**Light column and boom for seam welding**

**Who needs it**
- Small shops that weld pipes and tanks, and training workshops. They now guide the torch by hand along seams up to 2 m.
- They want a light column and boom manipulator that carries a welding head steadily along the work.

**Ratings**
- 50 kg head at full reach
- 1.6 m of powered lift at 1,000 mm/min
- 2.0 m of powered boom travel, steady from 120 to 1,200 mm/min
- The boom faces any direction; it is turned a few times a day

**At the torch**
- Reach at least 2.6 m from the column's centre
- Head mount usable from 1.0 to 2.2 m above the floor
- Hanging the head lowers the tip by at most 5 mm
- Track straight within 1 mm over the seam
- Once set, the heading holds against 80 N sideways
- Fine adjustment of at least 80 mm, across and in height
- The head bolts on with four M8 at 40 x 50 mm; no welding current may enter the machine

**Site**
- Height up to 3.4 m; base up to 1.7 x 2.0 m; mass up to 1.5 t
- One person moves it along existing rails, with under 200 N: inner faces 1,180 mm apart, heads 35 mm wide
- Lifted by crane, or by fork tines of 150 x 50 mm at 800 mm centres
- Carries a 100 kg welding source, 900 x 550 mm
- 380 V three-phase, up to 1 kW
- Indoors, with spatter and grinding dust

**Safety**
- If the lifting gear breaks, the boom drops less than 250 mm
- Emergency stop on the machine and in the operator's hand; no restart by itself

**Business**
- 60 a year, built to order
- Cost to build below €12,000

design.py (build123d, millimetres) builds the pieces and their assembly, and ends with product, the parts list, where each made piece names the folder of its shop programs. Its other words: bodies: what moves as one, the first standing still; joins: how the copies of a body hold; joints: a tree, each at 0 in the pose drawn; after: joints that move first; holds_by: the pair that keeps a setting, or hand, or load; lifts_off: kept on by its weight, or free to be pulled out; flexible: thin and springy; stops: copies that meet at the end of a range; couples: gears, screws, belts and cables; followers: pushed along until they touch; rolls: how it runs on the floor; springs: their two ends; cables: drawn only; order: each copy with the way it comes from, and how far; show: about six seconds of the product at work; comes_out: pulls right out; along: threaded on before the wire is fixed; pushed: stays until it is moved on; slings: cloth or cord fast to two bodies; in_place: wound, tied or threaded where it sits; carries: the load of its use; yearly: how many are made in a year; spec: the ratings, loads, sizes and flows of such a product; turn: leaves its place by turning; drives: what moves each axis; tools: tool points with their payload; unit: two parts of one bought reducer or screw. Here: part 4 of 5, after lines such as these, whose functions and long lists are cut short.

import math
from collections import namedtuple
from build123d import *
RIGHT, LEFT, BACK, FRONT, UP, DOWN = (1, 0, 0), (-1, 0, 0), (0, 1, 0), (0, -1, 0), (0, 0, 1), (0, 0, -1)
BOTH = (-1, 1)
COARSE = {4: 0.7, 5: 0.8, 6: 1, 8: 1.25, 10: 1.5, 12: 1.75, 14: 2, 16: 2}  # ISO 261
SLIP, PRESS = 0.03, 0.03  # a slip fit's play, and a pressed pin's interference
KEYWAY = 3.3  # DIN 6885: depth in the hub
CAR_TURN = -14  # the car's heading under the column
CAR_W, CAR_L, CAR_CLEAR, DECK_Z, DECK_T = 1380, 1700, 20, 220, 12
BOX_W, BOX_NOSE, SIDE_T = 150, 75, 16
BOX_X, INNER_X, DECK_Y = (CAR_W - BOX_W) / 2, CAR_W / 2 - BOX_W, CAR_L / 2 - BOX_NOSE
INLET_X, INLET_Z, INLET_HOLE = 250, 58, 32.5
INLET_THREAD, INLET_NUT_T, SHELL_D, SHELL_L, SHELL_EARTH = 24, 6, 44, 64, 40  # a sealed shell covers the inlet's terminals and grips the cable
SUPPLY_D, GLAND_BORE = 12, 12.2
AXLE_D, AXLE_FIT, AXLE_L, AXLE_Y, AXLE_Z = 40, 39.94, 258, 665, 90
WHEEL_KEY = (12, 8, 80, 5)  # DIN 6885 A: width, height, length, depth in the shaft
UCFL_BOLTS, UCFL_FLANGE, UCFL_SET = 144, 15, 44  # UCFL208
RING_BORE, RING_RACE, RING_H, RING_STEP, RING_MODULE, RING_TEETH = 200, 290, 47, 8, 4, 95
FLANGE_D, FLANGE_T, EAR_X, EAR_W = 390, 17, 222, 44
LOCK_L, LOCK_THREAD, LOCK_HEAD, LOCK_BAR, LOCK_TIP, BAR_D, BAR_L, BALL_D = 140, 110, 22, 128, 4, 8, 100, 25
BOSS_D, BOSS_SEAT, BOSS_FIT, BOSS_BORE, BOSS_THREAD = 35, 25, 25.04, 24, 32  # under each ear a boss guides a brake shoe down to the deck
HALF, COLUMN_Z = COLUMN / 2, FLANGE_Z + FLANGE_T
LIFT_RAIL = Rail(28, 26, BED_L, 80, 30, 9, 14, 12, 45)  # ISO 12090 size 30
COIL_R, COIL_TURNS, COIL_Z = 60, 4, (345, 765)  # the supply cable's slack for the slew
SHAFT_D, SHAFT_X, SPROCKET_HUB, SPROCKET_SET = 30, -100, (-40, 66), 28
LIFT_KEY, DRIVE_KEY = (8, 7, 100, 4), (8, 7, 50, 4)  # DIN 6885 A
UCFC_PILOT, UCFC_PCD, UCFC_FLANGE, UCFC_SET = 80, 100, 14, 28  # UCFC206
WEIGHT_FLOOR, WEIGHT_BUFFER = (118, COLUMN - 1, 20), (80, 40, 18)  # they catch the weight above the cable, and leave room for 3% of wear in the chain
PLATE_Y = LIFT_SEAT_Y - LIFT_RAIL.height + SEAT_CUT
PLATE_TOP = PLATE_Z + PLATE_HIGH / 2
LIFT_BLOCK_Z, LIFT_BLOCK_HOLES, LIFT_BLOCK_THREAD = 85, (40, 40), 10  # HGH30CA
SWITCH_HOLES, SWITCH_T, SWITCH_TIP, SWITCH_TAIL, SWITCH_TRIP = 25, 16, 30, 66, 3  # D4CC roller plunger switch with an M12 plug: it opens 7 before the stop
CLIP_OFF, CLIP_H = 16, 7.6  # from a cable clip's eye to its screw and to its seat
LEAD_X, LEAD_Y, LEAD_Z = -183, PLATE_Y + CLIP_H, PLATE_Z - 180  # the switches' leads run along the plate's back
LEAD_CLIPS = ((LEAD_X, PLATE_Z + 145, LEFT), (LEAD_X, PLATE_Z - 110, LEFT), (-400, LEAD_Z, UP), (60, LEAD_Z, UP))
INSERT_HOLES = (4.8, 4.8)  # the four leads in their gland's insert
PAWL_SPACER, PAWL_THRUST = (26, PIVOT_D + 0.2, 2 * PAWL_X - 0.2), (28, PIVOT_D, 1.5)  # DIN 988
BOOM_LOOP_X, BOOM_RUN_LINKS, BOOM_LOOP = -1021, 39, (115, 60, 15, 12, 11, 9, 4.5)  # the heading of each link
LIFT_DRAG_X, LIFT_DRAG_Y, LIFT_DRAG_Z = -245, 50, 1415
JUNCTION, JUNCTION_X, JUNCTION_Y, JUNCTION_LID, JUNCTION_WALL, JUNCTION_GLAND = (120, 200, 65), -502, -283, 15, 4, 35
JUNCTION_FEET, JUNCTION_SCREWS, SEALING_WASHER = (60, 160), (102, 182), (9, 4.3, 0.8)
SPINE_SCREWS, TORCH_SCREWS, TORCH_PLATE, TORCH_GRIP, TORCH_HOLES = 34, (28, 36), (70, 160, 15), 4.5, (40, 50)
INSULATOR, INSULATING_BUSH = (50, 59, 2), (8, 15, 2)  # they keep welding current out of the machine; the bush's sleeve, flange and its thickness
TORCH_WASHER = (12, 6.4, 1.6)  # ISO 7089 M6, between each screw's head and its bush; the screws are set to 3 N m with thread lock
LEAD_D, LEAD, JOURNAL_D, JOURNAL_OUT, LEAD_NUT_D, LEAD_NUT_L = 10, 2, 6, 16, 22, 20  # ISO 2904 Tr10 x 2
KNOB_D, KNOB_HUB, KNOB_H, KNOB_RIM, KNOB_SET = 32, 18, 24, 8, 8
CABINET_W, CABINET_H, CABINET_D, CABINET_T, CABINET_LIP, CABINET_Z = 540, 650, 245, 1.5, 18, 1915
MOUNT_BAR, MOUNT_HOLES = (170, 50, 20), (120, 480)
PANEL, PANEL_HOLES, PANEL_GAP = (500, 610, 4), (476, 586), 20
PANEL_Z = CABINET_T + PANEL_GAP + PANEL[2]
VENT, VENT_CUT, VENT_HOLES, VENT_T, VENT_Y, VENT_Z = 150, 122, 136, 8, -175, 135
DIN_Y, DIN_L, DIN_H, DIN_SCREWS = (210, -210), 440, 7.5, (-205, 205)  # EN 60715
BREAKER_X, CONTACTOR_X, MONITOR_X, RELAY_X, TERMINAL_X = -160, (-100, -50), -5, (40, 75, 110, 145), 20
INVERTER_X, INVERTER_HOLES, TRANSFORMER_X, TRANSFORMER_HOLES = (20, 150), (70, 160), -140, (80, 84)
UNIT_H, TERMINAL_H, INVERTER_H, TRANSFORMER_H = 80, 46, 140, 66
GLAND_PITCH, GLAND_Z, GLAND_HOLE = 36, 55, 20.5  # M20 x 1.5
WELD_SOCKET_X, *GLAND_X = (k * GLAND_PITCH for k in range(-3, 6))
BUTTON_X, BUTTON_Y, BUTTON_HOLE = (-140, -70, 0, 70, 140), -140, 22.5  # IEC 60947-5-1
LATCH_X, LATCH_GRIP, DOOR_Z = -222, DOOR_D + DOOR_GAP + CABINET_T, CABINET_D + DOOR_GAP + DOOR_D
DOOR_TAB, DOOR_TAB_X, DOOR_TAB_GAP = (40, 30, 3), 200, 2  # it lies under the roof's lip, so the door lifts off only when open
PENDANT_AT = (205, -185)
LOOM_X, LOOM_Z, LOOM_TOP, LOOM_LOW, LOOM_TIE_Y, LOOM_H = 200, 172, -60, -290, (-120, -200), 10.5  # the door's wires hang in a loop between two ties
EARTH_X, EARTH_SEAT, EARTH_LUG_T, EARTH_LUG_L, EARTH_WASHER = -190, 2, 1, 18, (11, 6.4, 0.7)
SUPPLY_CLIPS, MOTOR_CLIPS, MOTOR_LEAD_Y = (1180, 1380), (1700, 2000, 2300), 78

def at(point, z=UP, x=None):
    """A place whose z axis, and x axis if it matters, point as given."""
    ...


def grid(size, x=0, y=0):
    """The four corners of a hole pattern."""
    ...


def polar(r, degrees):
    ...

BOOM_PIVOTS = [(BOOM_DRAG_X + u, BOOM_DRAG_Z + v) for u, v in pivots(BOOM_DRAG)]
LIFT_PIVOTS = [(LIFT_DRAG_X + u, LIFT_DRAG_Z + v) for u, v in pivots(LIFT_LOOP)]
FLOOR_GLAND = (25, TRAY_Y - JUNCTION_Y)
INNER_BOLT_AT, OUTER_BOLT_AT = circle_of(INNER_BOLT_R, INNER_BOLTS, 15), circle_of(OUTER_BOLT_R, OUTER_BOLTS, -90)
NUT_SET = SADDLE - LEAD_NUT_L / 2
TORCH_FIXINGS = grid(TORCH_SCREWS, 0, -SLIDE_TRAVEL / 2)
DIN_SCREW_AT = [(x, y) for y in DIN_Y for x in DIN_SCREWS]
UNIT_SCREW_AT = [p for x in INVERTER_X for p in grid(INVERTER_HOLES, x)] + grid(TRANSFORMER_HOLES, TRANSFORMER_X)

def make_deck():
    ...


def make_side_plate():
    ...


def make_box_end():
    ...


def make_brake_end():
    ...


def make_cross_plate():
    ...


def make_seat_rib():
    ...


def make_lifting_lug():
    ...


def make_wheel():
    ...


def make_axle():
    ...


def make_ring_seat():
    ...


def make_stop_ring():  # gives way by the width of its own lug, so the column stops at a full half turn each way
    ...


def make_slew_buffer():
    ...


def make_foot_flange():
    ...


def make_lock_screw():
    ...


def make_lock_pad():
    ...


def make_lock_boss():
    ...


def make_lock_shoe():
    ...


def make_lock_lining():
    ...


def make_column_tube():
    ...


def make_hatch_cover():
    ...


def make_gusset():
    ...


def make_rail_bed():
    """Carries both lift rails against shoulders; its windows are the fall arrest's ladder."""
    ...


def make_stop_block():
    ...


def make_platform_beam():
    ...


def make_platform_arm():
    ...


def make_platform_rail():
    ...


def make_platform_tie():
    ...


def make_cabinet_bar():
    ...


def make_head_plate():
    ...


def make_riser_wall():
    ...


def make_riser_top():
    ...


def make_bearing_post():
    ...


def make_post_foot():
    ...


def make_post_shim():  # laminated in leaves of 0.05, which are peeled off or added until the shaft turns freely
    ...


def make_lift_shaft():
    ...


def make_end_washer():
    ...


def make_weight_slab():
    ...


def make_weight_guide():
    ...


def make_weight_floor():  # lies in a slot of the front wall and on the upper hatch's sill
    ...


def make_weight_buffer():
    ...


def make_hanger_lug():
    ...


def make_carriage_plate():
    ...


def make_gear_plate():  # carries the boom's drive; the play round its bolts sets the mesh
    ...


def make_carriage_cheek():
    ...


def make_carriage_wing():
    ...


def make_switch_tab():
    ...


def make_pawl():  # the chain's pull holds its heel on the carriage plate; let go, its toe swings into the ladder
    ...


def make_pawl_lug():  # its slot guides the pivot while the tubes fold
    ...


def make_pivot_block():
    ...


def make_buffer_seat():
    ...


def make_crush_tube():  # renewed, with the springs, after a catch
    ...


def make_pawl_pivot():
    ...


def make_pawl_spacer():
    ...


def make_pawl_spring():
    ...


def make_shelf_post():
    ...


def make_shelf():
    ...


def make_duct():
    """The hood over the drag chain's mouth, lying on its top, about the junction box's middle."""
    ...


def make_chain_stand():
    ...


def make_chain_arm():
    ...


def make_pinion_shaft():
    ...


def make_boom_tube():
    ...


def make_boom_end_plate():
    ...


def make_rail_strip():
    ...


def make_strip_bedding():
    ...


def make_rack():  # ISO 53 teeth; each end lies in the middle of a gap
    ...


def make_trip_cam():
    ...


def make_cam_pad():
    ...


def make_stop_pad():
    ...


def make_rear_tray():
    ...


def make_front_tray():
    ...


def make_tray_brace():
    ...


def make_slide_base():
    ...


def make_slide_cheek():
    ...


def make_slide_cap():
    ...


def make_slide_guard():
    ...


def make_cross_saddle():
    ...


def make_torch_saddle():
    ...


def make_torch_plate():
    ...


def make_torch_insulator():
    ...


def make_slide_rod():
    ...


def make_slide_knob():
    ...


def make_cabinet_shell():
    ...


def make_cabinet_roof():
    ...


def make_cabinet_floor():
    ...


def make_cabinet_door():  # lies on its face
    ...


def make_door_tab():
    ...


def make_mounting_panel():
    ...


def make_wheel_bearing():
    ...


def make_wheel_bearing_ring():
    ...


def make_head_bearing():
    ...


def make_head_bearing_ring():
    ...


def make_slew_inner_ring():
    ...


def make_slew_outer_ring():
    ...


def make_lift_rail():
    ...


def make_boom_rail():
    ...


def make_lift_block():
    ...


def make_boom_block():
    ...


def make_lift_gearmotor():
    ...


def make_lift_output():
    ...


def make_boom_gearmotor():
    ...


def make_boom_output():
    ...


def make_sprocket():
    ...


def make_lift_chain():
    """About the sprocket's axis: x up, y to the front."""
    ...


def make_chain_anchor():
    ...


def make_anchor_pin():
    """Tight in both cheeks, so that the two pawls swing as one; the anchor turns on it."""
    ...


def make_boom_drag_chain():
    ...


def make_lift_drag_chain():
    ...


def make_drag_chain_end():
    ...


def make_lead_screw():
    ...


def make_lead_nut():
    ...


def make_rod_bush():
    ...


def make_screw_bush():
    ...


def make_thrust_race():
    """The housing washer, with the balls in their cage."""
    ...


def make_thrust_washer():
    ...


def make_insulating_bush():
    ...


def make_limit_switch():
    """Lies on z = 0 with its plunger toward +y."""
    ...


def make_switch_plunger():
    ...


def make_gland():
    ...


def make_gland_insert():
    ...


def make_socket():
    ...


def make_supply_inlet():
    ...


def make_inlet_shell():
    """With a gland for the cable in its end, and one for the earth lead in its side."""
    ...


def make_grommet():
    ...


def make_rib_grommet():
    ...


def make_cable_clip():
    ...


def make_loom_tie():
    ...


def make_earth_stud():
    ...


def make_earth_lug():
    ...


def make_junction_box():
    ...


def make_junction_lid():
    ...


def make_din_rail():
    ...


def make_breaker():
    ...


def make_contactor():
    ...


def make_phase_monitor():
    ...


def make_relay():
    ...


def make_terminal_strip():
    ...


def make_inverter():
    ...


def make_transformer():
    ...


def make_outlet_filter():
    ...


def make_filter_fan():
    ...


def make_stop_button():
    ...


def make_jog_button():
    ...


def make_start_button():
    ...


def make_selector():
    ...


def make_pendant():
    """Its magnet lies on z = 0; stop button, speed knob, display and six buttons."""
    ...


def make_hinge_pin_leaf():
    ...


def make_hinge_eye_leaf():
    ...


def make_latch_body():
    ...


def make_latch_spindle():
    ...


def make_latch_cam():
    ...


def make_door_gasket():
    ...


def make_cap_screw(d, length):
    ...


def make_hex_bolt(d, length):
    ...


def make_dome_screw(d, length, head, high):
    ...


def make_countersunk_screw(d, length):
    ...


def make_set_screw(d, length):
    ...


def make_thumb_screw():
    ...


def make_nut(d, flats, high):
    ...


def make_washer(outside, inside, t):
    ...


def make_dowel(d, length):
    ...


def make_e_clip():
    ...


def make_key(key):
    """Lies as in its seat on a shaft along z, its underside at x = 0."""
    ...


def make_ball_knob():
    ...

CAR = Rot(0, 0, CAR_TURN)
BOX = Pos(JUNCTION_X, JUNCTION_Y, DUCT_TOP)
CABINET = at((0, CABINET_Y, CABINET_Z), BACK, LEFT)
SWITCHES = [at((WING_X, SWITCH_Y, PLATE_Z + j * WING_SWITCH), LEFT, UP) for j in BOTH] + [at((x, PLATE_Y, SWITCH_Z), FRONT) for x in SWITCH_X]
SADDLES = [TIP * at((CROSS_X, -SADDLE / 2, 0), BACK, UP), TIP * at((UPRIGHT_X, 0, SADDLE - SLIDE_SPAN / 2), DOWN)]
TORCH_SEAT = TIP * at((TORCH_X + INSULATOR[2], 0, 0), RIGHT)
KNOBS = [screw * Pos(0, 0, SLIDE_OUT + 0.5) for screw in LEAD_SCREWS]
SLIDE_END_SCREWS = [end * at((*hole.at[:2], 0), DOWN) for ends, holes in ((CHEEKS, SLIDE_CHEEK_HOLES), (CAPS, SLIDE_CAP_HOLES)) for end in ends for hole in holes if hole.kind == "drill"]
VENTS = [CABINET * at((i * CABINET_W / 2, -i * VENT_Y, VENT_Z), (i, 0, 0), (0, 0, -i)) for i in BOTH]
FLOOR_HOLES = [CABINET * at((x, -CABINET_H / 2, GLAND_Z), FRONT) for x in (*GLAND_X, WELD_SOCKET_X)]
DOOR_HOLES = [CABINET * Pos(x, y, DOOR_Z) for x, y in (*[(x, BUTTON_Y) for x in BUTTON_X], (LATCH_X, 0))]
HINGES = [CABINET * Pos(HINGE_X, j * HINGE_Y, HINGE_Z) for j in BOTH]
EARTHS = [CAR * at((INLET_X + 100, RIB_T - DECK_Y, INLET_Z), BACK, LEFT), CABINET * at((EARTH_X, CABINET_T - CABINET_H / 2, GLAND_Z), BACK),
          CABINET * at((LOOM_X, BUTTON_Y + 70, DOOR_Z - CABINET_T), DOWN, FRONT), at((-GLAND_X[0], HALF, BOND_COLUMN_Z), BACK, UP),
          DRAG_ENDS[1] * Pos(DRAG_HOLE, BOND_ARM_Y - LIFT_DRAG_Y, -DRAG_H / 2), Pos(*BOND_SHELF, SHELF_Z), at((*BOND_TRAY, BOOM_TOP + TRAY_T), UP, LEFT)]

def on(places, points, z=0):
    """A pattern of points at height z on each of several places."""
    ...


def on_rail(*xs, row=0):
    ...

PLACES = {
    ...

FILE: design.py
    "Slide set screw": [*[saddle * at((0, j * ((LEAD_NUT_D - SLIP) / 2 + 6), NUT_SET), (0, j, 0)) for saddle, j in zip(SADDLES, (1, -1))], *[knob * at((JOURNAL_D / 2 + 5, 0, KNOB_SET), RIGHT) for knob in KNOBS]],
    "Cheek screw": SLIDE_END_SCREWS[:2] + SLIDE_END_SCREWS[4:6],
    "Slide screw": SLIDE_END_SCREWS[2:4] + SLIDE_END_SCREWS[6:-1] + on([TORCH_SEAT], TORCH_FIXINGS, TORCH_GRIP + INSULATING_BUSH[2] + TORCH_WASHER[2]),
    "Thumb screw": SLIDE_END_SCREWS[-1:],
    "Cabinet shell": [CABINET],
    "Cabinet roof": [CABINET * at((0, CABINET_H / 2, 0), FRONT)],
    "Cabinet floor": [CABINET * at((0, -CABINET_H / 2, 0), BACK, LEFT)],
    "Cabinet door": [CABINET * at((0, 0, DOOR_Z), DOWN, LEFT)],
    "Door tab": [CABINET * at((DOOR_TAB_X, CABINET_H / 2 - CABINET_LIP - DOOR_TAB_GAP - DOOR_TAB[2], DOOR_Z - CABINET_T), BACK)],
    "Cabinet screw": on([CABINET], grid(MOUNT_HOLES), CABINET_T),
    "Door gasket": [CABINET * Pos(0, 0, CABINET_D)],
    "Hinge pin leaf": HINGES,
    "Hinge eye leaf": HINGES,
    "Latch body": DOOR_HOLES[-1:],
    "Latch spindle": DOOR_HOLES[-1:],
    "Latch cam": DOOR_HOLES[-1:],
    "Latch screw": [DOOR_HOLES[-1] * at((0, 0, -LATCH_GRIP - 4), DOWN)],
    "Stop button": DOOR_HOLES[:1],
    "Jog button": DOOR_HOLES[1:3],
    "Selector": DOOR_HOLES[3:4],
    "Start button": DOOR_HOLES[4:5],
    "Door nut": [hole * at((0, 0, -CABINET_T), DOWN) for hole in DOOR_HOLES],
    "Gland nut": [hole * at((0, 0, -CABINET_T), DOWN) for hole in FLOOR_HOLES],
    "Pendant": [CABINET * Pos(*PENDANT_AT, DOOR_Z)],
    "Filter fan": VENTS[:1],
    "Outlet filter": VENTS[1:],
    "Vent screw": on(VENTS, grid((VENT_HOLES, VENT_HOLES)), VENT_T),
    "Panel spacer": on([CABINET], grid(PANEL_HOLES), CABINET_T),
    "Spacer screw": [CABINET * at((x, y, z), way) for z, way in ((0, DOWN), (PANEL_Z, UP)) for x, y in grid(PANEL_HOLES)],
    "Mounting panel": [CABINET * Pos(0, 0, PANEL_Z - PANEL[2])],
    "DIN rail": on_rail(0) + on_rail(0, row=1),
    "Panel screw": on([CABINET], DIN_SCREW_AT, PANEL_Z + 1) + on([CABINET], UNIT_SCREW_AT, PANEL_Z + 3),
    "Breaker": on_rail(BREAKER_X),
    "Contactor": on_rail(*CONTACTOR_X),
    "Phase monitor": on_rail(MONITOR_X),
    "Relay": on_rail(*RELAY_X),
    "Terminal strip": on_rail(TERMINAL_X, row=1),
    "Inverter": on([CABINET], [(x, 0) for x in INVERTER_X], PANEL_Z),
    "Transformer": on([CABINET], [(TRANSFORMER_X, 0)], PANEL_Z),
    "Earth stud": EARTHS,
    "Earth lug": on(EARTHS, [(0, 0)], EARTH_SEAT),
    "Earth washer": on(EARTHS, [(0, 0)], EARTH_SEAT + EARTH_LUG_T),
    "Earth nut": on(EARTHS, [(0, 0)], EARTH_SEAT + EARTH_LUG_T + EARTH_WASHER[2]),
    "Loom tie": [CABINET * at((CABINET_W / 2 - CABINET_T, LOOM_TIE_Y[0], LOOM_Z), LEFT, UP), CABINET * at((LOOM_X, LOOM_TIE_Y[1], DOOR_Z - CABINET_T), DOWN)],
    "Cable clip": [*[at((0, HALF, z), BACK) for z in SUPPLY_CLIPS], *[at((-HALF, MOTOR_LEAD_Y, z), LEFT, FRONT) for z in MOTOR_CLIPS],
                   *[at((x, PLATE_Y, z), BACK, side) for x, z, side in LEAD_CLIPS]],
}
PLACES["Clip screw"] = on(PLACES["Cable clip"], [(CLIP_OFF, 0)], 2)


def placed(piece, name):
    return [place * piece for place in PLACES[name]]


if __name__ == "__main__":
    assembly = Compound(children=[
        *placed(make_deck(), "Deck"),  # Deck
        *placed(make_side_plate(), "Side plate"),  # Side plate
        *placed(make_box_end(), "Box end"),  # Box end
        *placed(make_brake_end(), "Brake end"),  # Brake end
        *placed(make_cross_plate(), "Cross plate"),  # Cross plate
        *placed(make_seat_rib(), "Seat rib"),  # Seat rib
        *placed(make_lifting_lug(), "Lifting lug"),  # Lifting lug
        *placed(make_ring_seat(), "Ring seat"),  # Ring seat
        *placed(make_wheel(), "Wheel"),  # Wheel
        *placed(make_axle(), "Axle"),  # Axle
        *placed(make_key(WHEEL_KEY), "Wheel key"),  # Wheel key
        *placed(make_set_screw(10, 16), "Wheel set screw"),  # Wheel set screw
        *placed(make_wheel_bearing(), "Wheel bearing"),  # Wheel bearing
        *placed(make_wheel_bearing_ring(), "Wheel bearing ring"),  # Wheel bearing ring
        *placed(make_set_screw(8, 8), "Axle set screw"),  # Axle set screw
        *placed(make_hex_bolt(14, 30), "Wheel bearing bolt"),  # Wheel bearing bolt
        *placed(make_supply_inlet(), "Supply inlet"),  # Supply inlet
        *placed(make_nut(32, 38, INLET_NUT_T), "Inlet nut"),  # Inlet nut
        *placed(make_inlet_shell(), "Inlet shell"),  # Inlet shell
        *placed(make_rib_grommet(), "Rib grommet"),  # Rib grommet
        *placed(make_stop_ring(), "Stop ring"),  # Stop ring
        *placed(make_slew_buffer(), "Slew buffer"),  # Slew buffer
        *placed(make_slew_inner_ring(), "Slew inner ring"),  # Slew inner ring
        *placed(make_slew_outer_ring(), "Slew outer ring"),  # Slew outer ring
        *placed(make_cap_screw(12, 50), "Inner ring screw"),  # Inner ring screw
        *placed(make_cap_screw(16, 25), "Slew stop screw"),  # Slew stop screw
        *placed(make_washer(30, 17, 3), "Washer"),  # Washer
        *placed(make_foot_flange(), "Foot flange"),  # Foot flange
        *placed(make_cap_screw(16, 40), "Flange screw"),  # Flange screw
        *placed(make_lock_screw(), "Lock screw"),  # Lock screw
        *placed(make_lock_pad(), "Lock pad"),  # Lock pad
        *placed(make_lock_boss(), "Lock boss"),  # Lock boss
        *placed(make_lock_shoe(), "Lock shoe"),  # Lock shoe
        *placed(make_lock_lining(), "Lock lining"),  # Lock lining
        *placed(make_dowel(BAR_D, BAR_L), "Tommy bar"),  # Tommy bar
        *placed(make_ball_knob(), "Ball knob"),  # Ball knob
        *placed(make_column_tube(), "Column tube"),  # Column tube
        *placed(make_hatch_cover(), "Hatch cover"),  # Hatch cover
        *placed(make_dome_screw(6, 10, 10.5, 3.3), "Hatch screw"),  # Hatch screw
        *placed(make_gusset(), "Gusset"),  # Gusset
        *placed(make_rail_bed(), "Rail bed"),  # Rail bed
        *placed(make_lift_rail(), "Lift rail"),  # Lift rail
        *placed(make_cap_screw(8, 25), "Lift rail screw"),  # Lift rail screw
        *placed(make_stop_block(), "Stop block"),  # Stop block
        *placed(make_cap_screw(8, 60), "Stop screw"),  # Stop screw
        *placed(make_platform_beam(), "Platform beam"),  # Platform beam
        *placed(make_platform_arm(), "Platform arm"),  # Platform arm
        *placed(make_platform_rail(), "Platform rail"),  # Platform rail
        *placed(make_platform_tie(), "Platform tie"),  # Platform tie
        *placed(make_cabinet_bar(), "Cabinet bar"),  # Cabinet bar
        *placed(make_head_plate(), "Head plate"),  # Head plate
        *placed(make_riser_wall(), "Riser wall"),  # Riser wall
        *placed(make_riser_top(), "Riser top"),  # Riser top
        *placed(make_post_shim(), "Post shim"),  # Post shim
        *placed(make_post_foot(), "Post foot"),  # Post foot
        *placed(make_bearing_post(), "Bearing post"),  # Bearing post
        *placed(make_hex_bolt(10, 30), "Post bolt"),  # Post bolt
        *placed(make_head_bearing(), "Head bearing"),  # Head bearing
        *placed(make_head_bearing_ring(), "Head bearing ring"),  # Head bearing ring
        *placed(make_set_screw(6, 6), "Shaft set screw"),  # Shaft set screw
        *placed(make_lift_gearmotor(), "Lift gearmotor"),  # Lift gearmotor
        *placed(make_lift_output(), "Lift output"),  # Lift output
        *placed(make_cap_screw(10, 35), "Reducer foot screw"),  # Reducer foot screw
        *placed(make_nut(10, 16, 8.4), "Reducer foot nut"),  # Reducer foot nut
        *placed(make_lift_shaft(), "Lift shaft"),  # Lift shaft
        *placed(make_key(LIFT_KEY), "Lift key"),  # Lift key
        *placed(make_key(DRIVE_KEY), "Drive key"),  # Drive key
        *placed(make_end_washer(), "End washer"),  # End washer
        *placed(make_hex_bolt(10, 25), "End bolt"),  # End bolt
        *placed(make_sprocket(), "Sprocket"),  # Sprocket
        *placed(make_set_screw(8, 12), "Sprocket set screw"),  # Sprocket set screw
        *placed(make_lift_chain(), "Lift chain"),  # Lift chain
        *placed(make_chain_anchor(), "Chain anchor"),  # Chain anchor
        *placed(make_anchor_pin(), "Anchor pin"),  # Anchor pin
        *placed(make_weight_slab(), "Weight slab"),  # Weight slab
        *placed(make_weight_guide(), "Weight guide"),  # Weight guide
        *placed(make_countersunk_screw(6, 20), "Guide screw"),  # Guide screw
        *placed(make_hanger_lug(), "Hanger lug"),  # Hanger lug
        *placed(make_weight_floor(), "Weight floor"),  # Weight floor
        *placed(make_weight_buffer(), "Weight buffer"),  # Weight buffer
        *placed(make_lift_block(), "Lift block"),  # Lift block
        *placed(make_carriage_plate(), "Carriage plate"),  # Carriage plate
        *placed(make_cap_screw(8, 16), "Carriage screw"),  # Carriage screw
        *placed(make_carriage_cheek(), "Carriage cheek"),  # Carriage cheek
        *placed(make_carriage_wing(), "Carriage wing"),  # Carriage wing
        *placed(make_switch_tab(), "Switch tab"),  # Switch tab
        *placed(make_limit_switch(), "Limit switch"),  # Limit switch
        *placed(make_switch_plunger(), "Switch plunger"),  # Switch plunger
        *placed(make_cap_screw(5, 25), "Switch screw"),  # Switch screw
        *placed(make_pawl(), "Pawl"),  # Pawl
        *placed(make_pawl_lug(), "Pawl lug"),  # Pawl lug
        *placed(make_pawl_pivot(), "Pawl pivot"),  # Pawl pivot
        *placed(make_e_clip(), "Pivot clip"),  # Pivot clip
        *placed(make_pawl_spacer(), "Pawl spacer"),  # Pawl spacer
        *placed(make_washer(*PAWL_THRUST), "Pawl washer"),  # Pawl washer
        *placed(make_pawl_spring(), "Pawl spring"),  # Pawl spring
        *placed(make_pivot_block(), "Pivot block"),  # Pivot block
        *placed(make_crush_tube(), "Crush tube"),  # Crush tube
        *placed(make_buffer_seat(), "Buffer seat"),  # Buffer seat
        *placed(make_shelf_post(), "Shelf post"),  # Shelf post
        *placed(make_shelf(), "Shelf"),  # Shelf
        *placed(make_duct(), "Duct"),  # Duct
        *placed(make_chain_stand(), "Chain stand"),  # Chain stand
        *placed(make_chain_arm(), "Chain arm"),  # Chain arm
        *placed(make_lift_drag_chain(), "Lift drag chain"),  # Lift drag chain
        *placed(make_boom_drag_chain(), "Boom drag chain"),  # Boom drag chain
        *placed(make_drag_chain_end(), "Drag chain end"),  # Drag chain end
        *placed(make_cap_screw(6, 14), "Drag chain screw"),  # Drag chain screw
        *placed(make_cap_screw(6, 20), "Shelf screw"),  # Shelf screw
        *placed(make_nut(6, 10, 5.2), "Shelf nut"),  # Shelf nut
        *placed(make_nut(6, 10, 5.2), "Tray nut"),  # Tray nut
        *placed(make_junction_box(), "Junction box"),  # Junction box
        *placed(make_junction_lid(), "Junction lid"),  # Junction lid
        *placed(make_washer(*SEALING_WASHER), "Sealing washer"),  # Sealing washer
        *placed(make_dome_screw(4, 10, 7.6, 2.2), "Junction foot screw"),  # Junction foot screw
        *placed(make_cap_screw(4, 20), "Junction lid screw"),  # Junction lid screw
        *placed(make_gland(), "Gland"),  # Gland
        *placed(make_gland_insert(), "Gland insert"),  # Gland insert
        *placed(make_grommet(), "Grommet"),  # Grommet
        *placed(make_gear_plate(), "Gear plate"),  # Gear plate
        *placed(make_countersunk_screw(10, 35), "Gear screw"),  # Gear screw
        *placed(make_nut(10, 16, 8.4), "Gear nut"),  # Gear nut
        *placed(make_hex_bolt(10, 25), "Gear plate bolt"),  # Gear plate bolt
        *placed(make_boom_gearmotor(), "Boom gearmotor"),  # Boom gearmotor
        *placed(make_boom_output(), "Boom output"),  # Boom output
        *placed(make_pinion_shaft(), "Pinion shaft"),  # Pinion shaft
        *placed(make_boom_block(), "Boom block"),  # Boom block
        *placed(make_cap_screw(6, 20), "Boom block screw"),  # Boom block screw
        *placed(make_boom_tube(), "Boom tube"),  # Boom tube
        *placed(make_boom_end_plate(), "Boom end plate"),  # Boom end plate
        *placed(make_rail_strip(), "Rail strip"),  # Rail strip
        *placed(make_strip_bedding(), "Strip bedding"),  # Strip bedding
        *placed(make_countersunk_screw(6, 14), "Strip screw"),  # Strip screw
        *placed(make_boom_rail(), "Boom rail"),  # Boom rail
        *placed(make_cap_screw(6, 20), "Boom rail screw"),  # Boom rail screw
        *placed(make_rack(), "Rack"),  # Rack
        *placed(make_cap_screw(6, 20), "Rack screw"),  # Rack screw
        *placed(make_stop_pad(), "Stop pad"),  # Stop pad
        *placed(make_cam_pad(), "Cam pad"),  # Cam pad
        *placed(make_trip_cam(), "Trip cam"),  # Trip cam
        *placed(make_cap_screw(8, 70), "Cam screw"),  # Cam screw
        *placed(make_rear_tray(), "Rear tray"),  # Rear tray
        *placed(make_front_tray(), "Front tray"),  # Front tray
        *placed(make_tray_brace(), "Tray brace"),  # Tray brace
        *placed(make_socket(), "Socket"),  # Socket
        *placed(make_slide_base(), "Slide base"),  # Slide base
        *placed(make_countersunk_screw(10, 25), "Slide base screw"),  # Slide base screw
        *placed(make_slide_cheek(), "Slide cheek"),  # Slide cheek
        *placed(make_slide_cap(), "Slide cap"),  # Slide cap
        *placed(make_slide_guard(), "Slide guard"),  # Slide guard
        *placed(make_dome_screw(4, 10, 7.6, 2.2), "Guard screw"),  # Guard screw
        *placed(make_cross_saddle(), "Cross saddle"),  # Cross saddle
        *placed(make_torch_saddle(), "Torch saddle"),  # Torch saddle
        *placed(make_torch_insulator(), "Torch insulator"),  # Torch insulator
        *placed(make_torch_plate(), "Torch plate"),  # Torch plate
        *placed(make_insulating_bush(), "Insulating bush"),  # Insulating bush
        *placed(make_washer(*TORCH_WASHER), "Torch washer"),  # Torch washer
        *placed(make_slide_rod(), "Slide rod"),  # Slide rod
        *placed(make_rod_bush(), "Rod bush"),  # Rod bush
        *placed(make_screw_bush(), "Screw bush"),  # Screw bush
        *placed(make_thrust_race(), "Thrust race"),  # Thrust race
        *placed(make_thrust_washer(), "Thrust washer"),  # Thrust washer
        *placed(make_lead_screw(), "Lead screw"),  # Lead screw
        *placed(make_lead_nut(), "Lead nut"),  # Lead nut
        *placed(make_slide_knob(), "Slide knob"),  # Slide knob
        *placed(make_set_screw(5, 6), "Slide set screw"),  # Slide set screw
        *placed(make_cap_screw(6, 20), "Cheek screw"),  # Cheek screw
        *placed(make_cap_screw(6, 20), "Slide screw"),  # Slide screw
        *placed(make_thumb_screw(), "Thumb screw"),  # Thumb screw
        *placed(make_cabinet_shell(), "Cabinet shell"),  # Cabinet shell
        *placed(make_cabinet_roof(), "Cabinet roof"),  # Cabinet roof
        *placed(make_cabinet_floor(), "Cabinet floor"),  # Cabinet floor
        *placed(make_cabinet_door(), "Cabinet door"),  # Cabinet door
        *placed(make_door_tab(), "Door tab"),  # Door tab
        *placed(make_cap_screw(8, 20), "Cabinet screw"),  # Cabinet screw
        *placed(make_door_gasket(), "Door gasket"),  # Door gasket
        *placed(make_hinge_pin_leaf(), "Hinge pin leaf"),  # Hinge pin leaf
        *placed(make_hinge_eye_leaf(), "Hinge eye leaf"),  # Hinge eye leaf
        *placed(make_latch_body(), "Latch body"),  # Latch body
        *placed(make_latch_spindle(), "Latch spindle"),  # Latch spindle
        *placed(make_latch_cam(), "Latch cam"),  # Latch cam
        *placed(make_cap_screw(5, 10), "Latch screw"),  # Latch screw
        *placed(make_stop_button(), "Stop button"),  # Stop button
        *placed(make_jog_button(), "Jog button"),  # Jog button
        *placed(make_selector(), "Selector"),  # Selector
        *placed(make_start_button(), "Start button"),  # Start button
        *placed(make_nut(22, 27, 5), "Door nut"),  # Door nut
        *placed(make_nut(20, 26, 6), "Gland nut"),  # Gland nut
        *placed(make_pendant(), "Pendant"),  # Pendant
        *placed(make_filter_fan(), "Filter fan"),  # Filter fan
        *placed(make_outlet_filter(), "Outlet filter"),  # Outlet filter
        *placed(make_dome_screw(4.2, 16, 8, 3.1), "Vent screw"),  # Vent screw
        *placed(make_nut(6, 10, PANEL_GAP), "Panel spacer"),  # Panel spacer
        *placed(make_dome_screw(6, 10, 10.5, 3.3), "Spacer screw"),  # Spacer screw
        *placed(make_mounting_panel(), "Mounting panel"),  # Mounting panel
        *placed(make_din_rail(), "DIN rail"),  # DIN rail
        *placed(make_dome_screw(4, 8, 7.6, 2.2), "Panel screw"),  # Panel screw
        *placed(make_breaker(), "Breaker"),  # Breaker
        *placed(make_contactor(), "Contactor"),  # Contactor
        *placed(make_phase_monitor(), "Phase monitor"),  # Phase monitor
        *placed(make_relay(), "Relay"),  # Relay
        *placed(make_terminal_strip(), "Terminal strip"),  # Terminal strip
        *placed(make_inverter(), "Inverter"),  # Inverter
        *placed(make_transformer(), "Transformer"),  # Transformer
        *placed(make_earth_stud(), "Earth stud"),  # Earth stud
        *placed(make_earth_lug(), "Earth lug"),  # Earth lug
        *placed(make_washer(*EARTH_WASHER), "Earth washer"),  # Earth washer
        *placed(make_nut(6, 10, 5.2), "Earth nut"),  # Earth nut
        *placed(make_loom_tie(), "Loom tie"),  # Loom tie
        *placed(make_cable_clip(), "Cable clip"),  # Cable clip
        *placed(make_cap_screw(5, 10), "Clip screw"),  # Clip screw
    ])


# ---- The product

def each(*pieces):
    """The names of all copies of these pieces."""
    return [f"{piece}-{k + 1}" for piece in pieces for k in range(len(PLACES[piece]))]


def some(piece, *numbers):
    return [f"{piece}-{k}" for k in numbers]


def point(place, x=0, y=0, z=0):
    return tuple((place * Pos(x, y, z)).position)


def way(place, local=UP):
    return tuple(Vector(point(place, *local)) - place.position)


def put(copies, side, travel):
    return {"put": [copies] if isinstance(copies, str) else copies, "from": side, "travel": travel}


def one_by_one(copies, side, travel):
    return [put(copy, side, travel) for copy in copies]


def along_axes(copies, travel, local=UP):
    """Each copy comes along its own axis; those that share a direction share a step."""
    steps = {}
    for copy in copies:
        piece, _, number = copy.rpartition("-")
        steps.setdefault(tuple(round(v, 6) for v in way(PLACES[piece][int(number) - 1], local)), []).append(copy)
    return [put(names, side, travel) for side, names in steps.items()]


def aside(name, steps, side, travel):
    """Built on the bench, then brought in as one."""
    return [{"group": name, "steps": steps}, put("@" + name, side, travel)]


def earth_point(k):
    return [f"Earth {piece}-{k}" for piece in ("stud", "lug", "washer", "nut")]


def earthed(k):
    return one_by_one(earth_point(k), way(EARTHS[k - 1]), 20)


def joined(how, copies, *others):
    return [[copy, other, how] for copy in ([copies] if isinstance(copies, str) else copies) for other in others]


def paired(how, copies, others):
    return [[copy, other, how] for copy, other in zip(copies, others)]


def thread(d, start, end, male=False, pitch=None):
    return {"male": male, "d": d, "pitch": pitch or COARSE[d], "from": start, "to": end}


def made(material, finish, *names):
    return {name: {"folder": name.lower().replace(" ", "_"), "material": material, "finish": finish} for name in names}


def threaded(name, material, finish, *threads):
    return {name: {**made(material, finish, name)[name], "threads": list(threads)}}


def bought(name, finish, material, grams, *threads):
    return {"bought": name, "finish": finish, "material": material, "grams": grams, "threads": list(threads)}


def cable(d, *runs, finish="black rubber"):
    """A cable along corners, given body by body; each corner is rounded to more than three diameters."""
    corners = [(body, Vector(p)) for body, *points in runs for p in points]
    ways = [(b - a).normalized() for (_, a), (_, b) in zip(corners, corners[1:])]
    through = [[corners[0][0], tuple(corners[0][1]), tuple(ways[0])]]
    for (body, p), a, b in zip(corners[1:], ways, ways[1:]):
        lead = max(3.3 * d * math.tan(math.radians(a.get_angle(b)) / 2), d)
        through += [[body, tuple(p - a * lead), tuple(a)], [body, tuple(p + b * lead), tuple(b)]]
    return {"d": d, "finish": finish, "through": through + [[corners[-1][0], tuple(corners[-1][1]), tuple(ways[-1])]]}


def wire(*corners):
    """A bundle of panel wires, at the height of the terminals."""
    return cable(4, ("column", *[point(CABINET, x, y, GLAND_Z) for x, y in corners]), finish="blue plastic")


def jumper(x0, y0, lane, x1, y1):
    return wire((x0, y0), (x0, lane), (x1, lane), (x1, y1))


def from_gland(x, drop=62):
    """From the terminal strip straight down through a gland."""
    return point(CABINET, x, STRIP_LOW, GLAND_Z), point(CABINET, x, -CABINET_H / 2 - drop, GLAND_Z)


def supply_cable():
    """Gripped at the inlet and on the slew axis; a slack coil in the column's foot shares the slew's half turn over 1.6 m."""
    steps, (low, high) = 8 * COIL_TURNS, COIL_Z
    coil = [(*polar(COIL_R, 45 * k), low + (high - low) * k / steps) for k in range(2, steps + 1)]
    from_inlet = [point(CAR, INLET_X, INLET_THREAD - DECK_Y, INLET_Z), point(CAR, INLET_X, 0, INLET_Z), (0, 0, DECK_Z - 90), (0, 0, low - 60), (0.75 * COIL_R, 0, low)]
    to_cabinet = [(COIL_R, HALF + 70, high), (COIL_R, HALF + 70, high + 120), (0, CLIP_Y, SUPPLY_CLIPS[0] - 40), (0, CLIP_Y, SUPPLY_CLIPS[-1] + 40), *from_gland(GLAND_X[2])[::-1]]
    return cable(SUPPLY_D, ("car", *from_inlet, *coil[:steps // 2]), ("column", *coil[steps // 2:], *to_cabinet))


def through_lift_chain(d, gland, y, *beyond, finish="black rubber"):
    start, loop = from_gland(gland), [(x, y, z) for x, z in LIFT_PIVOTS[9:16]]
    return cable(d, ("column", *start, (LIFT_DRAG_X, y, start[1][2]), *loop), ("carriage", (LIFT_PIVOTS[-1][0], y, LIFT_PIVOTS[-1][1]), (LIFT_PIVOTS[-1][0], y, beyond[0][2]), *beyond), finish=finish)


def round_boom_loop(y):
    return [(x, y, z) for x, z in BOOM_PIVOTS[BOOM_RUN_LINKS:BOOM_RUN_LINKS + 4][::-1]]


def switch_lead(k, *beyond):
    """One of four that share a gland with a four-hole insert; they keep to the left of the head plate at full lift."""
    u, v = grid(INSERT_HOLES)[-1 - k]
    x, y = LEAD_X + u, LEAD_Y + v
    return cable(4, ("carriage", *[point(BOX, out, v, JUNCTION_GLAND + u) for out in (10, 115)], (x - 90, y - 58, PLATE_TOP + 110 + u),
                     (x - 60, y, PLATE_TOP + 20 + u), (x, y, PLATE_TOP - 30), (x, y, beyond[0][2]), *beyond, point(SWITCHES[k], 0, -SWITCH_TAIL, SWITCH_T / 2)))


def door_wire(k, *beyond, finish="blue plastic"):
    """From the terminal strip, through the loop by the hinge, to the door."""
    u, v = polar(4.1, 60 * k)
    rising = [point(CABINET, LOOM_X - 10 - 5 * k, y, GLAND_Z) for y in (STRIP_TOP, BUTTON_Y)]
    hanging = [point(CABINET, CABINET_W / 2 - CABINET_T - LOOM_H + u, y, LOOM_Z + v) for y in (LOOM_TOP, LOOM_LOW)]
    on_door = [point(CABINET, LOOM_X + u, y, DOOR_Z - CABINET_T - LOOM_H + v) for y in (LOOM_LOW, BUTTON_Y)]
    return cable(4, ("column", *rising, point(CABINET, LOOM_X + 30 + u, LOOM_TOP, 100 + v), *hanging), ("door", *on_door, *beyond), finish=finish)


def into_lug(k, straight=25):
    return [point(PLACES["Earth lug"][k], EARTH_LUG_L + out, 0, 3) for out in (straight, 0)]


S235, YELLOW, BLACK, GREY = "mild steel S235", "#ecd51c paint", "#111213 paint", "#c6c8bc paint"
GREEN, DARK, GREEN_YELLOW = "#2c5a50 paint", "#222328 paint", "#8fbf26 plastic"
WHEEL_UNIT, HEAD_UNIT = "flange bearing UCFL208, bore 40, sealed", "flange bearing UCFC206, bore 30, sealed"
SLEWING_RING = "four-point ball slewing ring bearing 200 x 388 x 55, outer teeth m4 z95, lip seals"  # no stock size: a bearing maker builds it to order
LIFT_GUIDE, BOOM_GUIDE = "linear ball guide HGR30 x 1900 with two HGH30CA blocks", "linear ball guide HGR25 x 2640 with two HGW25CC blocks"
LIFT_DRIVE = "gear motor 380 V 370 W 1400 rpm with spring brake, double worm reducer NMRV040/075 750:1, 390 N m"
BOOM_DRIVE = "gear motor 380 V 250 W 1400 rpm with thermal switch and forced fan, helical and worm reducer PC071/NMRL050 147:1 with flange FA and slip clutch, 45 N m"
CHAIN_SET = "duplex roller chain set ISO 606 10B-2: 141 links, hardened sprocket z31, two anchors with pins"  # separate parts that are ordered together, not one unit
LEAD_SET, THRUST_UNIT = "lead screw Tr10 x 2 with machined ends and bronze nut", "thrust ball bearing F6-14M, 6 x 14 x 5"
LIMIT_SWITCH = "limit switch D4CC, sprung roller plunger, 125 V 1 A, IP67, with an M12 plug on a 4 mm sensor lead"
HINGE, LATCH = "weld-on lift-off hinge 12 x 60", "quarter-turn cam latch with wing knob"
UNIT_LOW, UNIT_TOP, STRIP_LOW, STRIP_TOP = (y + j * h / 2 for y, h in zip(DIN_Y, (UNIT_H, TERMINAL_H)) for j in BOTH)
CLIP_Y = HALF + CLIP_H
DOOR_SWING = 211  # until the pendant meets the cabinet's side
SLEW_RANGE = (CAR_TURN - 180, CAR_TURN + 180)
SLEW_LOCKS, SHOES = ("right slew lock", "left slew lock"), ("right shoe", "left shoe")
LOCK_FREE = 720
UNLOCKED, LOCKED = (dict.fromkeys(SLEW_LOCKS, turn) for turn in (LOCK_FREE, 0))
TOOL = point(TORCH_SEAT, z=TORCH_PLATE[2])
WHEELS = range(1, 5)
*CABINET_GLANDS, COLUMN_GLAND, SEAT_GLAND = each("Gland")[:-3]
CARRIAGE_GLANDS = each("Gland")[-3:]

product = {
    "name": "Column and boom welding manipulator",
    "yearly": 60,
    "pieces": {
        **made(S235, BLACK, "Deck", "Side plate", "Box end", "Cross plate", "Seat rib", "Lifting lug", "Ring seat", "Stop ring", "Weight slab", "Hanger lug", "Weight floor"),
        **made(S235, YELLOW, "Foot flange", "Column tube", "Hatch cover", "Gusset", "Rail bed", "Stop block", "Platform beam", "Platform arm", "Platform rail", "Platform tie",
               "Cabinet bar", "Head plate", "Riser wall", "Riser top", "Post foot", "Bearing post", "Chain stand", "Carriage plate", "Carriage cheek", "Carriage wing", "Switch tab",
               "Gear plate", "Pawl lug", "Buffer seat", "Shelf post", "Shelf", "Duct", "Chain arm", "Boom tube", "Boom end plate", "Rail strip", "Stop pad", "Cam pad", "Rear tray", "Front tray", "Tray brace"),
        **made(S235, "zinc steel", "End washer"),
        **made("steel C45", "blackened steel", "Wheel", "Axle", "Pinion shaft", "Trip cam", "Lock shoe", "Pivot block"),
        **made("alloy steel 42CrMo4", "blackened steel", "Lift shaft"),
        **made("steel C45", "steel", "Rack"),
        **made("wear steel 450 HB", "blackened steel", "Pawl"),
        **made("stainless steel 420", "stainless steel", "Pawl pivot"),
        **made("stainless steel 304", "stainless steel", "Pawl spring", "Post shim"),
        **made("aluminium 6063-T6", "aluminium", "Crush tube"),
        **made("phenolic laminate", "#3a2618 plastic", "Torch insulator"),
        **made("brass C360", "brass", "Lock pad", "Pawl spacer"),
        **made("acetal (POM)", "white plastic", "Weight guide"),
        **made("aluminium 6061-T6", "black anodised", "Slide base", "Slide cheek", "Slide cap", "Slide guard", "Cross saddle", "Torch saddle", "Torch plate", "Slide knob"),
        **made("hardened shaft steel", "steel", "Slide rod"),
        **made("steel DC01", GREY, "Cabinet shell", "Cabinet roof", "Cabinet floor", "Cabinet door", "Door tab"),
        **made("galvanised steel DX51D", "zinc steel", "Mounting panel"),
        **threaded("Lock screw", "alloy steel 42CrMo4", "blackened steel", thread(16, (0, 0, 0), (0, 0, LOCK_THREAD), True)),

        **threaded("Lock boss", "steel C45", "blackened steel", thread(16, (0, 0, FLANGE_T), (0, 0, FLANGE_T - BOSS_THREAD))),
        **threaded("Brake end", S235, BLACK, thread(16, (0, AXLE_Z - CAR_CLEAR, 0), (0, AXLE_Z - CAR_CLEAR, SIDE_T))),
        "Wheel bearing": bought(WHEEL_UNIT, GREEN, "cast iron", 1250),
        "Wheel bearing ring": bought(WHEEL_UNIT, "steel", "steel", 350, thread(8, (26.5, 0, UCFL_SET), (AXLE_D / 2, 0, UCFL_SET))),
        "Head bearing": bought(HEAD_UNIT, GREEN, "cast iron", 1150),
        "Head bearing ring": bought(HEAD_UNIT, "steel", "steel", 180, thread(6, (20.5, 0, UCFC_SET), (SHAFT_D / 2, 0, UCFC_SET))),
        "Slew inner ring": bought(SLEWING_RING, "blackened steel", "steel", 12500),
        "Slew outer ring": bought(SLEWING_RING, "blackened steel", "steel", 16000, *[thread(16, (*p, RING_STEP + RING_H), (*p, RING_STEP)) for p in OUTER_BOLT_AT]),
        "Lift rail": bought(LIFT_GUIDE, "steel", "steel", 8490),
        "Lift block": bought(LIFT_GUIDE, "steel", "steel", 880, *[thread(8, (*p, LIFT_RAIL.height), (*p, LIFT_RAIL.height - LIFT_BLOCK_THREAD)) for p in grid(LIFT_BLOCK_HOLES)]),
        "Boom rail": bought(BOOM_GUIDE, "steel", "steel", 8470),
        "Boom block": bought(BOOM_GUIDE, "steel", "steel", 590),
        "Lift gearmotor": bought(LIFT_DRIVE, DARK, "aluminium", 20500),
        "Lift output": bought(LIFT_DRIVE, "steel", "steel", 900),
        "Boom gearmotor": bought(BOOM_DRIVE, DARK, "aluminium", 12500),
        "Boom output": bought(BOOM_DRIVE, "steel", "steel", 530),
        "Sprocket": bought(CHAIN_SET, "blackened steel", "steel", 4300, thread(8, (32, 0, SPROCKET_SET), (SHAFT_D / 2 + KEYWAY, 0, SPROCKET_SET))),
        "Lift chain": bought(CHAIN_SET, "blackened steel", "steel", 4200),
        "Chain anchor": bought(CHAIN_SET, "blackened steel", "steel", 260),
        "Anchor pin": bought(CHAIN_SET, "steel", "steel", 50),
        # the drag chains bend at the pivots of stiff links
        "Lift drag chain": {**bought("drag chain 45 x 75, pitch 80, bend radius 150, 21 links", "#26282d plastic", "PA6", 3000), "flexible": True},
        "Boom drag chain": {**bought("drag chain 45 x 75, pitch 80, bend radius 75, 46 links", "#26282d plastic", "PA6", 6600), "flexible": True},
        "Drag chain end": bought("end bracket for drag chain 45 x 75", "#26282d plastic", "PA6", 80),
        "Lead screw": bought(LEAD_SET, "blackened steel", "steel", 90),
        "Lead nut": bought(LEAD_SET, "bronze", "bronze", 55),
        "Rod bush": bought("PTFE-lined bronze-backed bush 16 x 18 x 10, ISO 3547", "bronze", "bronze", 4),
        "Screw bush": bought("sintered bronze bush 6 x 10 x 4, ISO 2795", "bronze", "bronze", 1.4),
        "Thrust race": bought(THRUST_UNIT, "steel", "steel", 2.3),
        "Thrust washer": bought(THRUST_UNIT, "steel", "steel", 1.3),
        "Insulating bush": bought("insulating flanged bush for an M6 screw, glass-filled", "black plastic", "PPS-GF40", 0.6),
        "Lock lining": bought("moulded brake lining disc 35 x 3, friction 0.4", "#2b2724 plastic", "friction lining", 5),
        "Slew buffer": bought("polyurethane square cord 14 x 14 x 105, 92 Shore A", "black rubber", "TPU", 25),
        "Weight buffer": bought("rubber crane buffer 80 x 40 with M12 stud, 250 J", "black rubber", "rubber", 340, thread(12, (0, 0, 0), (0, 0, -WEIGHT_BUFFER[2]), True)),
        "Strip bedding": bought("steel-filled epoxy bedding compound", "#55585e plastic", "epoxy resin", 550),
        "Wheel key": bought("parallel key DIN 6885 A 12 x 8 x 80", "steel", "steel", 58),
        "Lift key": bought("parallel key DIN 6885 A 8 x 7 x 100", "steel", "steel", 43),
        "Drive key": bought("parallel key DIN 6885 A 8 x 7 x 50", "steel", "steel", 21),
        "Pawl washer": bought("shim washer DIN 988 20 x 28 x 1.5, stainless", "stainless steel", "stainless steel 304", 3.6),
        "Ball knob": bought("press-on ball knob DIN 319 L, 25 x 8, with steel tolerance ring", "black plastic", "bakelite", 11),
        "Thumb screw": bought("knurled thumb screw M6 x 16, high type", "blackened steel", "steel", 40, thread(6, (0, 0, 0), (0, 0, -16), True)),
        "Limit switch": bought(LIMIT_SWITCH, "#7b8794 paint", "zinc", 110),
        "Switch plunger": bought(LIMIT_SWITCH, "steel", "steel", 12),
        "Supply inlet": bought("power inlet connector M32, 3P+N+PE, 500 V 25 A", "zinc steel", "zinc", 150, thread(32, (0, 0, 0), (0, 0, -INLET_THREAD), True, 1.5)),
        "Inlet nut": bought("lock nut M32 x 1.5", "zinc steel", "steel", 25, thread(32, (0, 0, 0), (0, 0, INLET_NUT_T), pitch=1.5)),
        "Inlet shell": bought("back shell M32 x 1.5 with two cable glands, IP67", "black plastic", "PA6 V0", 50, thread(32, (0, 0, 0), (0, 0, 10), pitch=1.5)),
        "Socket": bought("keyed panel socket M20, 9 pins, 250 V 5 A", "zinc steel", "zinc", 30, thread(20, (0, 0, 0), (0, 0, -12), True, 1.5)),
        "Gland": bought("cable gland M20 x 1.5", "black plastic", "PA6", 10, thread(20, (0, 0, 0), (0, 0, -10), True, 1.5)),
        "Gland insert": bought("sealing insert for an M20 gland, four holes of 4", "black rubber", "rubber", 1),
        "Gland nut": bought("lock nut M20 x 1.5", "black plastic", "PA6", 2, thread(20, (0, 0, 0), (0, 0, 6), pitch=1.5)),
        "Grommet": bought("push-in grommet 18", "black rubber", "rubber", 2),
        "Rib grommet": bought("push-in grommet 32 for a 12 mm cable", "black rubber", "rubber", 10),
        "Earth stud": bought("weld-on earth stud M6 x 10 with contact flange", "zinc steel", S235, 4, thread(6, (0, 0, EARTH_SEAT), (0, 0, 12), True)),
        "Earth lug": bought("ring terminal lug M6, DIN 46234", "zinc steel", "copper", 2),
        "Earth washer": bought("toothed lock washer M6, DIN 6798 A", "zinc steel", "steel", 0.4),
        "Loom tie": bought("cable tie on a self-adhesive mount 28 x 28", "white plastic", "PA6", 3),
        "Cable clip": bought("cable clip, P type, 12", "black plastic", "PA6", 2),
        "Junction box": bought("junction box 120 x 200 x 80 with terminal block, IP54", "#cfd2d6 plastic", "ABS", 420, *[thread(4, (*p, JUNCTION[2]), (*p, JUNCTION[2] - 14)) for p in grid(JUNCTION_SCREWS)],
                               thread(20, (*FLOOR_GLAND, 0), (*FLOOR_GLAND, JUNCTION_WALL), pitch=1.5),
                               *[thread(20, (i * JUNCTION[0] / 2, j * JUNCTION[1] / 2, JUNCTION_GLAND), (i * (JUNCTION[0] / 2 - JUNCTION_WALL), j * (JUNCTION[1] / 2 - JUNCTION_WALL), JUNCTION_GLAND), pitch=1.5) for i, j in ((1, 0), (0, 1))]),
        "Junction lid": bought("lid 120 x 200 with its seal", "#cfd2d6 plastic", "ABS", 130),
        "Hinge pin leaf": bought(HINGE, GREY, S235, 40),
        "Hinge eye leaf": bought(HINGE, GREY, S235, 30),
        "Latch body": bought(LATCH, "chrome", "zinc", 40, thread(22, (0, 0, 0), (0, 0, -18), True, 1.5)),
        "Latch spindle": bought(LATCH, "chrome", "zinc", 50, thread(5, (0, 0, -LATCH_GRIP - 3.5), (0, 0, 10.5 - LATCH_GRIP))),
        "Latch cam": bought("cam for a quarter-turn latch, 40 long, square 8", "zinc steel", "steel", 25),
        "Door gasket": bought("EPDM foam door gasket 12 x 5", "black foam", "foam", 60),
        "Door nut": bought("lock nut M22 x 1.5", "zinc steel", "steel", 10, thread(22, (0, 0, 0), (0, 0, 5), pitch=1.5)),
        **{name: bought(unit, finish, "PA6", 45, thread(22, (0, 0, 0), (0, 0, -16), True, 1.5)) for name, unit, finish in (
            ("Stop button", "emergency stop switch 22 mm, 2 NC, 24 V 6 A", "red plastic"), ("Jog button", "push button switch 22 mm, 24 V 6 A", "green plastic"),
            ("Selector", "selector switch 22 mm, local or remote, 24 V 6 A", "black plastic"), ("Start button", "push button switch 22 mm with pilot lamp, 24 V 6 A", "white plastic"))},
        "Pendant": bought("pendant switch station 24 V with emergency stop, speed knob, display and 200 N magnet back", "#e0b400 plastic", "ABS", 650),
        "Filter fan": bought("filter fan 150, 24 V 6 W", "black plastic", "ABS", 450),
        "Outlet filter": bought("outlet vent grille 150 with filter mat", "black plastic", "ABS", 150),
        "Panel spacer": bought("hexagon spacer M6 x 20, tapped through", "zinc steel", "steel", 10, thread(6, (0, 0, 0), (0, 0, PANEL_GAP))),
        "DIN rail": bought("top-hat rail EN 60715 35 x 7.5", "zinc steel", "steel", 150),
        "Breaker": bought("circuit breaker switch 3P C10, 400 V 10 A", "white plastic", "PA6 V0", 350),
        "Contactor": bought("contactor 3P+1, 400 V 9 A, coil 24 V", "#55585e plastic", "PA6 V0", 340),
        "Phase monitor": bought("phase-loss monitor relay 400 V", "#55585e plastic", "PA6 V0", 110),
        "Relay": bought("relay 4 CO on its socket, 5 A, coil 24 V", "#3465a4 plastic", "PA6 V0", 95),
        "Terminal strip": bought("terminal block strip, 42 ways with earth and fuse terminals, 500 V 32 A", "grey plastic", "PA6 V0", 520),
        "Inverter": bought("frequency inverter motor driver 380 V 400 W, 1.5 A, 2.2 A for a minute", "#33363b plastic", "PC-ABS V0", 1300),
        "Transformer": bought("control transformer 380 V to 24 V, 100 VA, fused", "grey paint", "steel", 2100),
        # screws, set screws and nuts go in with medium-strength thread locker
        "Carriage screw": {"bought": "ISO4762 M8x16", "finish": YELLOW},
        "Flange screw": {"bought": "ISO4762 M16x40", "finish": "zinc steel"},
        "Post bolt": {"bought": "ISO4017 M10x30", "finish": "zinc steel"},
        "Reducer foot screw": {"bought": "ISO4762 M10x35", "finish": "zinc steel"},
        "Reducer foot nut": {"bought": "ISO4032 M10", "finish": "zinc steel"},
        "Shelf screw": {"bought": "ISO4762 M6x20", "finish": "zinc steel"},
        "Shelf nut": {"bought": "ISO4032 M6", "finish": "zinc steel"},
        "Cheek screw": {"bought": "ISO4762 M6x20", "finish": "zinc steel"},
        "Wheel bearing bolt": {"bought": "ISO4017 M14x30", "finish": "zinc steel"},
        **{name: {"bought": standard} for standard, *names in (
            ("ISO4762 M4x20", "Junction lid screw"), ("ISO4762 M5x10", "Clip screw", "Latch screw"), ("ISO4762 M5x25", "Switch screw"), ("ISO4762 M6x14", "Drag chain screw"),
            ("ISO4762 M6x20", "Boom block screw", "Boom rail screw", "Rack screw", "Slide screw"), ("ISO4762 M8x60", "Stop screw"), ("ISO4762 M8x20", "Cabinet screw"),
            ("ISO4762 M8x25", "Lift rail screw"), ("ISO4762 M8x70", "Cam screw"), ("ISO4762 M12x50", "Inner ring screw"),
            ("ISO4762 M16x25", "Slew stop screw"), ("ISO4017 M10x25", "End bolt", "Gear plate bolt"), ("ISO4032 M6", "Tray nut", "Earth nut"), ("NYLON M4", "Sealing washer"),
            ("ISO4026 M5x6", "Slide set screw"), ("ISO4026 M6x6", "Shaft set screw"), ("ISO4026 M8x8", "Axle set screw"), ("ISO4026 M8x12", "Sprocket set screw"), ("ISO4026 M10x16", "Wheel set screw"),
            ("ISO10642 M10x35", "Gear screw"), ("ISO10642 M10x25", "Slide base screw"), ("ISO7380 M6x10", "Spacer screw", "Hatch screw"), ("ISO7380 M4x8", "Panel screw"), ("ISO7380 M4x10", "Guard screw", "Junction foot screw"), ("TAPPING 4.2x16", "Vent screw"),
            (f"ISO2338 {BAR_D}x{BAR_L}", "Tommy bar"), ("ISO10642 M6x14", "Strip screw"), ("ISO10642 M6x20", "Guide screw"), ("ISO4032 M10", "Gear nut"), ("ISO7089 M16", "Washer"), ("ISO7089 M6", "Torch washer"), ("DIN6799 12", "Pivot clip")) for name in names},
    },
    "bodies": {
        "car": each("Deck"),
        **{f"wheel {k}": [f"{piece}-{k}" for piece in ("Wheel", "Axle", "Wheel key", "Wheel set screw")] + some("Wheel bearing ring", 2 * k - 1, 2 * k) + some("Axle set screw", 2 * k - 1, 2 * k) for k in WHEELS},
        **{name: [f"Lock screw-{k}", f"Lock pad-{k}", f"Tommy bar-{k}", *some("Ball knob", 2 * k - 1, 2 * k)] for k, name in enumerate((*SLEW_LOCKS, "parking screw"), 1)},
        **{name: [f"Lock shoe-{k}", f"Lock lining-{k}"] for k, name in enumerate(SHOES, 1)},
        "stop ring": each("Stop ring"),
        "column": each("Column tube", "Slew outer ring", "Slew stop screw", "Washer", "Foot flange", "Flange screw", "Lock boss", "Hatch cover", "Hatch screw", "Weight floor", "Weight buffer",
                       "Rail bed", "Lift rail", "Lift rail screw", "Platform beam", "Platform arm",
                       "Platform rail", "Platform tie", "Cabinet bar", "Head plate", "Riser wall", "Riser top", "Post shim", "Post foot", "Bearing post", "Post bolt", "Head bearing",
                       "Lift gearmotor", "Reducer foot screw", "Reducer foot nut", "Lift chain", "Chain stand", "Lift drag chain", "Cabinet shell", "Cabinet roof", "Cabinet floor",
                       "Cabinet screw", "Door gasket", "Hinge pin leaf", "Gland nut", "Filter fan", "Outlet filter", "Vent screw", "Panel spacer", "Spacer screw", "Mounting panel", "DIN rail", "Panel screw",
                       "Breaker", "Contactor", "Phase monitor", "Relay", "Terminal strip", "Inverter", "Transformer")
        + each("Gusset")[:-1] + each("Stop block")[:2] + each("Stop screw")[:4] + each("Trip cam")[:2] + each("Cam screw")[:2] + CABINET_GLANDS
        + each("Cable clip")[:5] + each("Clip screw")[:5] + each("Drag chain screw")[:2] + [COLUMN_GLAND, "Drag chain end-1", "Socket-1", "Grommet-1", "Loom tie-1"] + earth_point(2) + earth_point(4),
        "sprocket": each("Lift shaft", "Lift key", "Lift output", "Sprocket", "Sprocket set screw", "Head bearing ring", "Shaft set screw") + ["End washer-1", "End bolt-1"],
        "counterweight": each("Weight slab", "Weight guide", "Guide screw", "Hanger lug") + ["Chain anchor-2", "Anchor pin-2"],
        "carriage": each("Carriage plate", "Lift block", "Carriage screw", "Carriage cheek", "Carriage wing", "Switch tab", "Limit switch", "Switch screw", "Pawl lug", "Pawl pivot", "Pivot clip",
                         "Pawl spacer", "Pawl washer", "Pawl spring", "Pivot block", "Crush tube", "Buffer seat", "Shelf post", "Shelf", "Shelf screw", "Shelf nut", "Duct", "Chain arm", "Junction box", "Junction lid",
                         "Sealing washer", "Junction foot screw", "Junction lid screw", "Gland insert", "Gear plate", "Gear screw", "Gear nut", "Gear plate bolt", "Boom gearmotor", "Boom block", "Boom block screw")
        + some("Drag chain end", 2, 4) + some("Drag chain screw", 3, 4) + CARRIAGE_GLANDS + each("Cable clip")[5:] + each("Clip screw")[5:] + ["Gusset-11", "Grommet-2"] + earth_point(5) + earth_point(6),
        "pawl": each("Pawl") + ["Chain anchor-1", "Anchor pin-1"],  # each anchor turns on its pin
        **{f"plunger {k}": [f"Switch plunger-{k}"] for k in range(1, 5)},
        "pinion": ["Pinion shaft-1", "Boom output-1", "Drive key-1", "End washer-2", "End bolt-2"],
